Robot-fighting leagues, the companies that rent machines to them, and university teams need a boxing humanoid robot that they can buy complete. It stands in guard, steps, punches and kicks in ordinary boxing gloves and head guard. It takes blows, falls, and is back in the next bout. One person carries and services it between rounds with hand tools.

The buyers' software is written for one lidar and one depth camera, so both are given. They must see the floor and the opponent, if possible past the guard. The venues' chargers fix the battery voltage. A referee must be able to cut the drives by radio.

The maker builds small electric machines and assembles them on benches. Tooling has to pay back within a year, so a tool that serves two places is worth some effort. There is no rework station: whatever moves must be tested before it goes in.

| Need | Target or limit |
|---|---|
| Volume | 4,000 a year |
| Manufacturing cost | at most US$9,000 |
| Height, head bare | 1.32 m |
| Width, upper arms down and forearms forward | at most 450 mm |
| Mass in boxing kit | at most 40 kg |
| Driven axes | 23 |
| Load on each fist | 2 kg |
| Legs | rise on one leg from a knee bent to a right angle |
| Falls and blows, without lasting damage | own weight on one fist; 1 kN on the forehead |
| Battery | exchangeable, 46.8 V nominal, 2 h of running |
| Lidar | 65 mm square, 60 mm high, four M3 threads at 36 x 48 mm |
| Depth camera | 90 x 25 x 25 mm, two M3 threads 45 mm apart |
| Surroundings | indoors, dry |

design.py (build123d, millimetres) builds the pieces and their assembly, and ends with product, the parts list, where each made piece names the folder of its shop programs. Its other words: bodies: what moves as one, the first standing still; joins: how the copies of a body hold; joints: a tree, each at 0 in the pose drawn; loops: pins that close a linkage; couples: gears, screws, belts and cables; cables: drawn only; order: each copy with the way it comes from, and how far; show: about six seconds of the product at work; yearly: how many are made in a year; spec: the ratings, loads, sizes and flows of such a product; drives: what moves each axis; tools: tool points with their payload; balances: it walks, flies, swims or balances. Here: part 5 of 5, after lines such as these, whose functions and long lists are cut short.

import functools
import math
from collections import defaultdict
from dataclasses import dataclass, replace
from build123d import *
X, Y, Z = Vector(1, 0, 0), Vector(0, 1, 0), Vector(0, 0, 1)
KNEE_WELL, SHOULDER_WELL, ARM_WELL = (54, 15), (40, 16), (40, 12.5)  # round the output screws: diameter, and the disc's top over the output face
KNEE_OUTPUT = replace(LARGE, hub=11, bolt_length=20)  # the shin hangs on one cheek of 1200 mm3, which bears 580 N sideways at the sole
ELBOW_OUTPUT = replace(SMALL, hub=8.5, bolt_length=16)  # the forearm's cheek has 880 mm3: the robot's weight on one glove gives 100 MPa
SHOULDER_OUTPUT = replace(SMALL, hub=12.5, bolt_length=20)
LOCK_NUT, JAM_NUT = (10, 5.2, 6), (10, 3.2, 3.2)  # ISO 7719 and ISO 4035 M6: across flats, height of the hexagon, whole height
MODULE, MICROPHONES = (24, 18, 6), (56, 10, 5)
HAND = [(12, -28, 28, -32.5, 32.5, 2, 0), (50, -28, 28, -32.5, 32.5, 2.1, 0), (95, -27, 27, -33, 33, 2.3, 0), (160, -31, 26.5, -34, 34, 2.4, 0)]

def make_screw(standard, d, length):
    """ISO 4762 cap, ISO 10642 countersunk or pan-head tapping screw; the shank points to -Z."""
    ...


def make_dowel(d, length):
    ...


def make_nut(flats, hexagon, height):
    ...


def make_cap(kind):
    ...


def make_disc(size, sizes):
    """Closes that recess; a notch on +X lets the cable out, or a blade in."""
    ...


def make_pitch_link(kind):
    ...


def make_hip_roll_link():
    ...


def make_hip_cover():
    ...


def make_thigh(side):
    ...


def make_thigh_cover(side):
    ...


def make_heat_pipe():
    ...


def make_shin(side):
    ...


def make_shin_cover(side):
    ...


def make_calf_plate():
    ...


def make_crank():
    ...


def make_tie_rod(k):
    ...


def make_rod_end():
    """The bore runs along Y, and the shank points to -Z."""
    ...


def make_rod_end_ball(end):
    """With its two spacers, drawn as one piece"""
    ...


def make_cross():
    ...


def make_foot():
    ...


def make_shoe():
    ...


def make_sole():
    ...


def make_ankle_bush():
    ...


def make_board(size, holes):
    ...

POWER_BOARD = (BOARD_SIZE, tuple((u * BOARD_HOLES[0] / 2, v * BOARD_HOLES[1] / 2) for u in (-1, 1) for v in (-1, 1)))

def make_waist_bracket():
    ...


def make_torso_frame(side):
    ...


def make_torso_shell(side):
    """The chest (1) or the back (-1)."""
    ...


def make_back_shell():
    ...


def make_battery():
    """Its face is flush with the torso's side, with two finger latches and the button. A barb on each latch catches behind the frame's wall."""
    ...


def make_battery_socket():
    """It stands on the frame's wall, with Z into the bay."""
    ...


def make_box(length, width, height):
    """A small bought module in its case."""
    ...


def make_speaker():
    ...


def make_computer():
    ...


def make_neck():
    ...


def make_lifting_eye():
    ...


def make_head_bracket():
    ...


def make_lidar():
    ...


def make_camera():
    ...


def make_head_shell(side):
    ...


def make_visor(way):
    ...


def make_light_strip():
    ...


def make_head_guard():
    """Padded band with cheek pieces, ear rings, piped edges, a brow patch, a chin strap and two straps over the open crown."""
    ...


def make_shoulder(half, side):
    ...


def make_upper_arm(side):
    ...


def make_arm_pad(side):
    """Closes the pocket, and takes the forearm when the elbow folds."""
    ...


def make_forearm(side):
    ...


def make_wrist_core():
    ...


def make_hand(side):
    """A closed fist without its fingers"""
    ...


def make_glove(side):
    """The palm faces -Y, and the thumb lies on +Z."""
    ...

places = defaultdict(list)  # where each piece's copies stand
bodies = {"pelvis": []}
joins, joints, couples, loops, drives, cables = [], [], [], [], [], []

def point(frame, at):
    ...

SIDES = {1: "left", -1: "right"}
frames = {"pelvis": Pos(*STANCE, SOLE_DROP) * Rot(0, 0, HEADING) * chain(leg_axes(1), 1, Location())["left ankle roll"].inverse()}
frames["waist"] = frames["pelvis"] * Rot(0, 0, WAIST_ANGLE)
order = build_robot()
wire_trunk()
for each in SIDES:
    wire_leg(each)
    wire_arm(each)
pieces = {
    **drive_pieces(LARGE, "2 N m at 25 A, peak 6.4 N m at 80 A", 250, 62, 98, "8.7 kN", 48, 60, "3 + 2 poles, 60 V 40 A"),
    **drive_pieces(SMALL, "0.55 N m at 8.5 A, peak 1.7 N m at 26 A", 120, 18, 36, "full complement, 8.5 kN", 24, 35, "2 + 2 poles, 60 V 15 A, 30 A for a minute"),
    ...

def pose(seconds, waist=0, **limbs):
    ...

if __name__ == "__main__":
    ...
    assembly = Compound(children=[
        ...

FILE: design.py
        *[at * make_pitch_link("hip") for at in places["Hip pitch link"]],  # Hip pitch link
        *[at * make_cap("hip") for at in places["Hip cap"]],  # Hip cap
        *[at * make_hip_roll_link() for at in places["Hip roll link"]],  # Hip roll link
        *[at * make_hip_cover() for at in places["Hip cover"]],  # Hip cover
        *[at * make_cap("leg") for at in places["Leg cap"]],  # Leg cap
        *[at * make_thigh(1) for at in places["Left thigh"]],  # Left thigh
        *[at * make_thigh(-1) for at in places["Right thigh"]],  # Right thigh
        *[at * make_thigh_cover(1) for at in places["Left thigh cover"]],  # Left thigh cover
        *[at * make_thigh_cover(-1) for at in places["Right thigh cover"]],  # Right thigh cover
        *[at * make_heat_pipe() for at in places["Knee heat pipe"]],  # Knee heat pipe
        *[at * make_shin(1) for at in places["Left shin"]],  # Left shin
        *[at * make_shin(-1) for at in places["Right shin"]],  # Right shin
        *[at * make_shin_cover(1) for at in places["Left shin cover"]],  # Left shin cover
        *[at * make_shin_cover(-1) for at in places["Right shin cover"]],  # Right shin cover
        *[at * make_disc(KNEE_OUTPUT, KNEE_WELL) for at in places["Knee disc"]],  # Knee disc
        *[at * make_calf_plate() for at in places["Calf plate"]],  # Calf plate
        *[at * make_crank() for at in places["Ankle crank"]],  # Ankle crank
        *[at * make_tie_rod(0) for at in places["Long tie rod"]],  # Long tie rod
        *[at * make_tie_rod(1) for at in places["Short tie rod"]],  # Short tie rod
        *[at * make_rod_end() for at in places["Upper rod end"]],  # Upper rod end
        *[at * make_rod_end_ball("Upper") for at in places["Upper rod end ball"]],  # Upper rod end ball
        *[at * make_nut(*JAM_NUT) for at in places["Upper jam nut"]],  # Upper jam nut
        *[at * make_rod_end() for at in places["Lower rod end"]],  # Lower rod end
        *[at * make_rod_end_ball("Lower") for at in places["Lower rod end ball"]],  # Lower rod end ball
        *[at * make_nut(*JAM_NUT) for at in places["Lower jam nut"]],  # Lower jam nut
        *[at * make_cross() for at in places["Ankle cross"]],  # Ankle cross
        *[at * make_ankle_bush() for at in places["Ankle bush"]],  # Ankle bush
        *[at * make_foot() for at in places["Foot frame"]],  # Foot frame
        *[at * make_shoe() for at in places["Shoe"]],  # Shoe
        *[at * make_sole() for at in places["Sole"]],  # Sole
        *[at * make_waist_bracket() for at in places["Waist bracket"]],  # Waist bracket
        *[at * make_torso_frame(1) for at in places["Front frame"]],  # Front frame
        *[at * make_torso_frame(-1) for at in places["Rear frame"]],  # Rear frame
        *[at * make_torso_shell(1) for at in places["Chest shell"]],  # Chest shell
        *[at * make_back_shell() for at in places["Back shell"]],  # Back shell
        *[at * make_battery() for at in places["Battery"]],  # Battery
        *[at * make_battery_socket() for at in places["Battery socket"]],  # Battery socket
        *[at * make_board(*POWER_BOARD) for at in places["Power board"]],  # Power board
        *[at * make_computer() for at in places["Computer"]],  # Computer
        *[at * make_speaker() for at in places["Speaker"]],  # Speaker
        *[at * make_box(*MICROPHONES) for at in places["Microphone array"]],  # Microphone array
        *[at * make_box(*MODULE) for at in places["Inertial sensor"]],  # Inertial sensor
        *[at * make_box(*MODULE) for at in places["Stop receiver"]],  # Stop receiver
        *[at * make_neck() for at in places["Neck"]],  # Neck
        *[at * make_lifting_eye() for at in places["Lifting eye"]],  # Lifting eye
        *[at * make_head_bracket() for at in places["Head bracket"]],  # Head bracket
        *[at * make_lidar() for at in places["Lidar"]],  # Lidar
        *[at * make_camera() for at in places["Depth camera"]],  # Depth camera
        *[at * make_head_shell(1) for at in places["Head front shell"]],  # Head front shell
        *[at * make_head_shell(-1) for at in places["Head rear shell"]],  # Head rear shell
        *[at * make_visor(-1) for at in places["Visor"]],  # Visor
        *[at * make_visor(1) for at in places["Upper visor"]],  # Upper visor
        *[at * make_light_strip() for at in places["Light strip"]],  # Light strip
        *[at * make_head_guard() for at in places["Head guard"]],  # Head guard
        *[at * make_pitch_link("arm") for at in places["Shoulder pitch link"]],  # Shoulder pitch link
        *[at * make_cap("arm") for at in places["Arm cap"]],  # Arm cap
        *[at * make_shoulder(1, 1) for at in places["Left front shoulder"]],  # Left front shoulder
        *[at * make_shoulder(1, -1) for at in places["Right front shoulder"]],  # Right front shoulder
        *[at * make_shoulder(-1, 1) for at in places["Left rear shoulder"]],  # Left rear shoulder
        *[at * make_shoulder(-1, -1) for at in places["Right rear shoulder"]],  # Right rear shoulder
        *[at * make_disc(SHOULDER_OUTPUT, SHOULDER_WELL) for at in places["Arm disc"]],  # Arm disc
        *[at * make_disc(ELBOW_OUTPUT, ARM_WELL) for at in places["Elbow disc"]],  # Elbow disc
        *[at * make_upper_arm(1) for at in places["Left upper arm"]],  # Left upper arm
        *[at * make_upper_arm(-1) for at in places["Right upper arm"]],  # Right upper arm
        *[at * make_arm_pad(1) for at in places["Left arm pad"]],  # Left arm pad
        *[at * make_arm_pad(-1) for at in places["Right arm pad"]],  # Right arm pad
        *[at * make_forearm(1) for at in places["Left forearm"]],  # Left forearm
        *[at * make_forearm(-1) for at in places["Right forearm"]],  # Right forearm
        *[at * make_cap("wrist") for at in places["Wrist cap"]],  # Wrist cap
        *[at * make_wrist_core() for at in places["Wrist core"]],  # Wrist core
        *[at * make_hand(1) for at in places["Left hand"]],  # Left hand
        *[at * make_hand(-1) for at in places["Right hand"]],  # Right hand
        *[at * make_glove(1) for at in places["Left glove"]],  # Left glove
        *[at * make_glove(-1) for at in places["Right glove"]],  # Right glove
        *[at * make_screw("ISO4762", 2.5, 16) for at in places["Cap screw M2.5x16"]],  # Cap screw M2.5x16
        *[at * make_screw("ISO4762", 2, 14) for at in places["Cap screw M2x14"]],  # Cap screw M2x14
        *[at * make_screw("ISO4762", 2, 8) for at in places["Cap screw M2x8"]],  # Cap screw M2x8
        *[at * make_screw("ISO4762", 3, 10) for at in places["Cap screw M3x10"]],  # Cap screw M3x10
        *[at * make_screw("ISO4762", 3, 12) for at in places["Cap screw M3x12"]],  # Cap screw M3x12
        *[at * make_screw("ISO4762", 3, 16) for at in places["Cap screw M3x16"]],  # Cap screw M3x16
        *[at * make_screw("ISO4762", 3, 8) for at in places["Cap screw M3x8"]],  # Cap screw M3x8
        *[at * make_screw("ISO4762", 4, 8) for at in places["Cap screw M4x8"]],  # Cap screw M4x8
        *[at * make_screw("ISO4762", 4, 25) for at in places["Cap screw M4x25"]],  # Cap screw M4x25
        *[at * make_screw("ISO4762", 4, 20) for at in places["Cap screw M4x20"]],  # Cap screw M4x20
        *[at * make_screw("ISO4762", 4, 45) for at in places["Cap screw M4x45"]],  # Cap screw M4x45
        *[at * make_screw("ISO4762", 4, 55) for at in places["Cap screw M4x55"]],  # Cap screw M4x55
        *[at * make_screw("ISO4762", 5, 12) for at in places["Cap screw M5x12"]],  # Cap screw M5x12
        *[at * make_screw("ISO4762", 6, 20) for at in places["Cap screw M6x20"]],  # Cap screw M6x20
        *[at * make_screw("ISO4762", 6, 55) for at in places["Cap screw M6x55"]],  # Cap screw M6x55
        *[at * make_screw("ISO10642", 3, 12) for at in places["Countersunk screw M3x12"]],  # Countersunk screw M3x12
        *[at * make_screw("ISO10642", 3, 8) for at in places["Countersunk screw M3x8"]],  # Countersunk screw M3x8
        *[at * make_screw("ISO10642", 3, 16) for at in places["Countersunk screw M3x16"]],  # Countersunk screw M3x16
        *[at * make_screw("ISO10642", 3, 20) for at in places["Countersunk screw M3x20"]],  # Countersunk screw M3x20
        *[at * make_screw("ISO10642", 5, 16) for at in places["Countersunk screw M5x16"]],  # Countersunk screw M5x16
        *[at * make_screw("ISO10642", 5, 20) for at in places["Countersunk screw M5x20"]],  # Countersunk screw M5x20
        *[at * make_dowel(4, 6) for at in places["Dowel 4x6"]],  # Dowel 4x6
        *[at * make_dowel(4, 12) for at in places["Dowel 4x12"]],  # Dowel 4x12
        *[at * make_dowel(5, 10) for at in places["Dowel 5x10"]],  # Dowel 5x10
        *[at * make_dowel(5, 18) for at in places["Dowel 5x18"]],  # Dowel 5x18
        *[at * make_dowel(8, 25) for at in places["Dowel 8x25"]],  # Dowel 8x25
        *[at * make_dowel(8, 40) for at in places["Dowel 8x40"]],  # Dowel 8x40
        *[at * make_dowel(8, 50) for at in places["Dowel 8x50"]],  # Dowel 8x50
        *[at * make_screw("TAPPING", 2.9, 9.5) for at in places["Tapping screw 2.9x9.5"]],  # Tapping screw 2.9x9.5
        *[at * make_screw("TAPPING", 2.9, 13) for at in places["Tapping screw 2.9x13"]],  # Tapping screw 2.9x13
    ])

product = {
    "name": "Boxing humanoid robot",
    "yearly": 4000,
    "pieces": pieces,
    "bodies": bodies,
    "joins": joins,
    "joints": joints,
    "loops": loops,
    "couples": couples,
    "drives": drives,  # an ankle's two motors share both its axes, and each is listed under one
    "tools": [{"on": f"{hand.capitalize()} hand-1", "at": list(point(frames[f"{hand} wrist"], X * HAND[2][0])), "payload_kg": 2} for hand in SIDES.values()],
    "balances": True,  # without power it sinks
    # Battery: 46.8 V (54.6 full), 60 A, with its own fuse; by its socket and 10 mm2 cores to the power board and its 60 A fuse. The controller keeps the sum under that.
    # Drive rail: precharged through 23 ohm, then switched on the power board. The stop receiver has its own cable to that board, and its contact alone holds the switch on.
    #   Each arm: 15 A fuse, 1.5 mm2. Through the waist to the hip board: two cores of 2.5 mm2 a pole, on the 60 A fuse. From there each leg: 40 A fuse, 4 mm2; the waist drive: 30 A fuse, 4 mm2.
    #   Both ankle drives: 1.5 mm2 from the third pole of the knee's plug, behind a 15 A fuse on its driver board. The rail goes from plug to plug through the hollow shafts.
    # Each motor has its driver board, which also reads its rotor and output encoder; there are no brakes. As the rail drops, the board shorts the windings
    # through its bridge's three lower transistors; 22 uF behind a diode hold their gates for 11 s. Phase currents are amplitudes:
    #   large, 0.08 N m/A: 25 A rated, 80 A peak, 45 V of back EMF at the hip's top speed; it draws 19 A from the rail at rated torque and that speed;
    #   small, 0.065 N m/A: 8.5 A rated, 26 A peak, 44 V at top speed; 6 A from the rail. Peak torque holds to about half the top speed.
    # 12 V 4 A, from a converter behind a 3 A fuse: computer, lidar, stop receiver, fans and status light. The computer feeds camera, face light, microphones and inertial sensor.
    # Five RS-485 pairs run in the looms, one for each limb and one for hip board and waist. Each is biased and terminated on the power board, and ended by a jumper on its last driver.
    # Sheathed 3 mm cables join the computer to power board (its supply, and the buses), lidar, camera, face light, inertial sensor, speaker and microphones.
    "cables": cables,
    # Each loom is crimped and tested beforehand. It is plugged into the drive that it leaves, clipped and led through its shaft on the bench; its free end is threaded through the next link, and latches into the next plug.
    # The five drives in pelvis and torso also get their feed on the bench, and its free end is led out through the frame's grommet as they go in. All ends are plugged into the two boards before the covers go on.
    "order": order,
    "show": [
        pose(0.6, left_leg=(-14, 5, 6, 26, -10, 5)),
        pose(0.5, waist=-16, left_arm=(-62, -12, -6, 85, 85)),  # jab
        pose(0.5),
        pose(0.6, waist=28, right_arm=(-58, -10, 12, 100, -85), left_arm=(8, -4, 0, -20, 0)),
        pose(0.6),
        pose(0.7, waist=-24, left_arm=(-40, 34, -40, 18, 30), right_arm=(10, -10, 0, 0, 0)),
        pose(0.5),
        pose(0.7, right_leg=(-78, -6, 20, 82, 20, -6), right_arm=(0, -16, 0, 0, 0)),
        pose(0.5, waist=-10, right_leg=(-88, -8, 20, -8, -20, -9), right_arm=(20, -30, 0, 10, 0)),
        pose(0.5, right_leg=(-50, -6, 12, 70, 0, 0)),
        pose(0.6),
    ],
    "spec": {"grams": 35900, "volts": 46.8, "run_hours": 2},
}
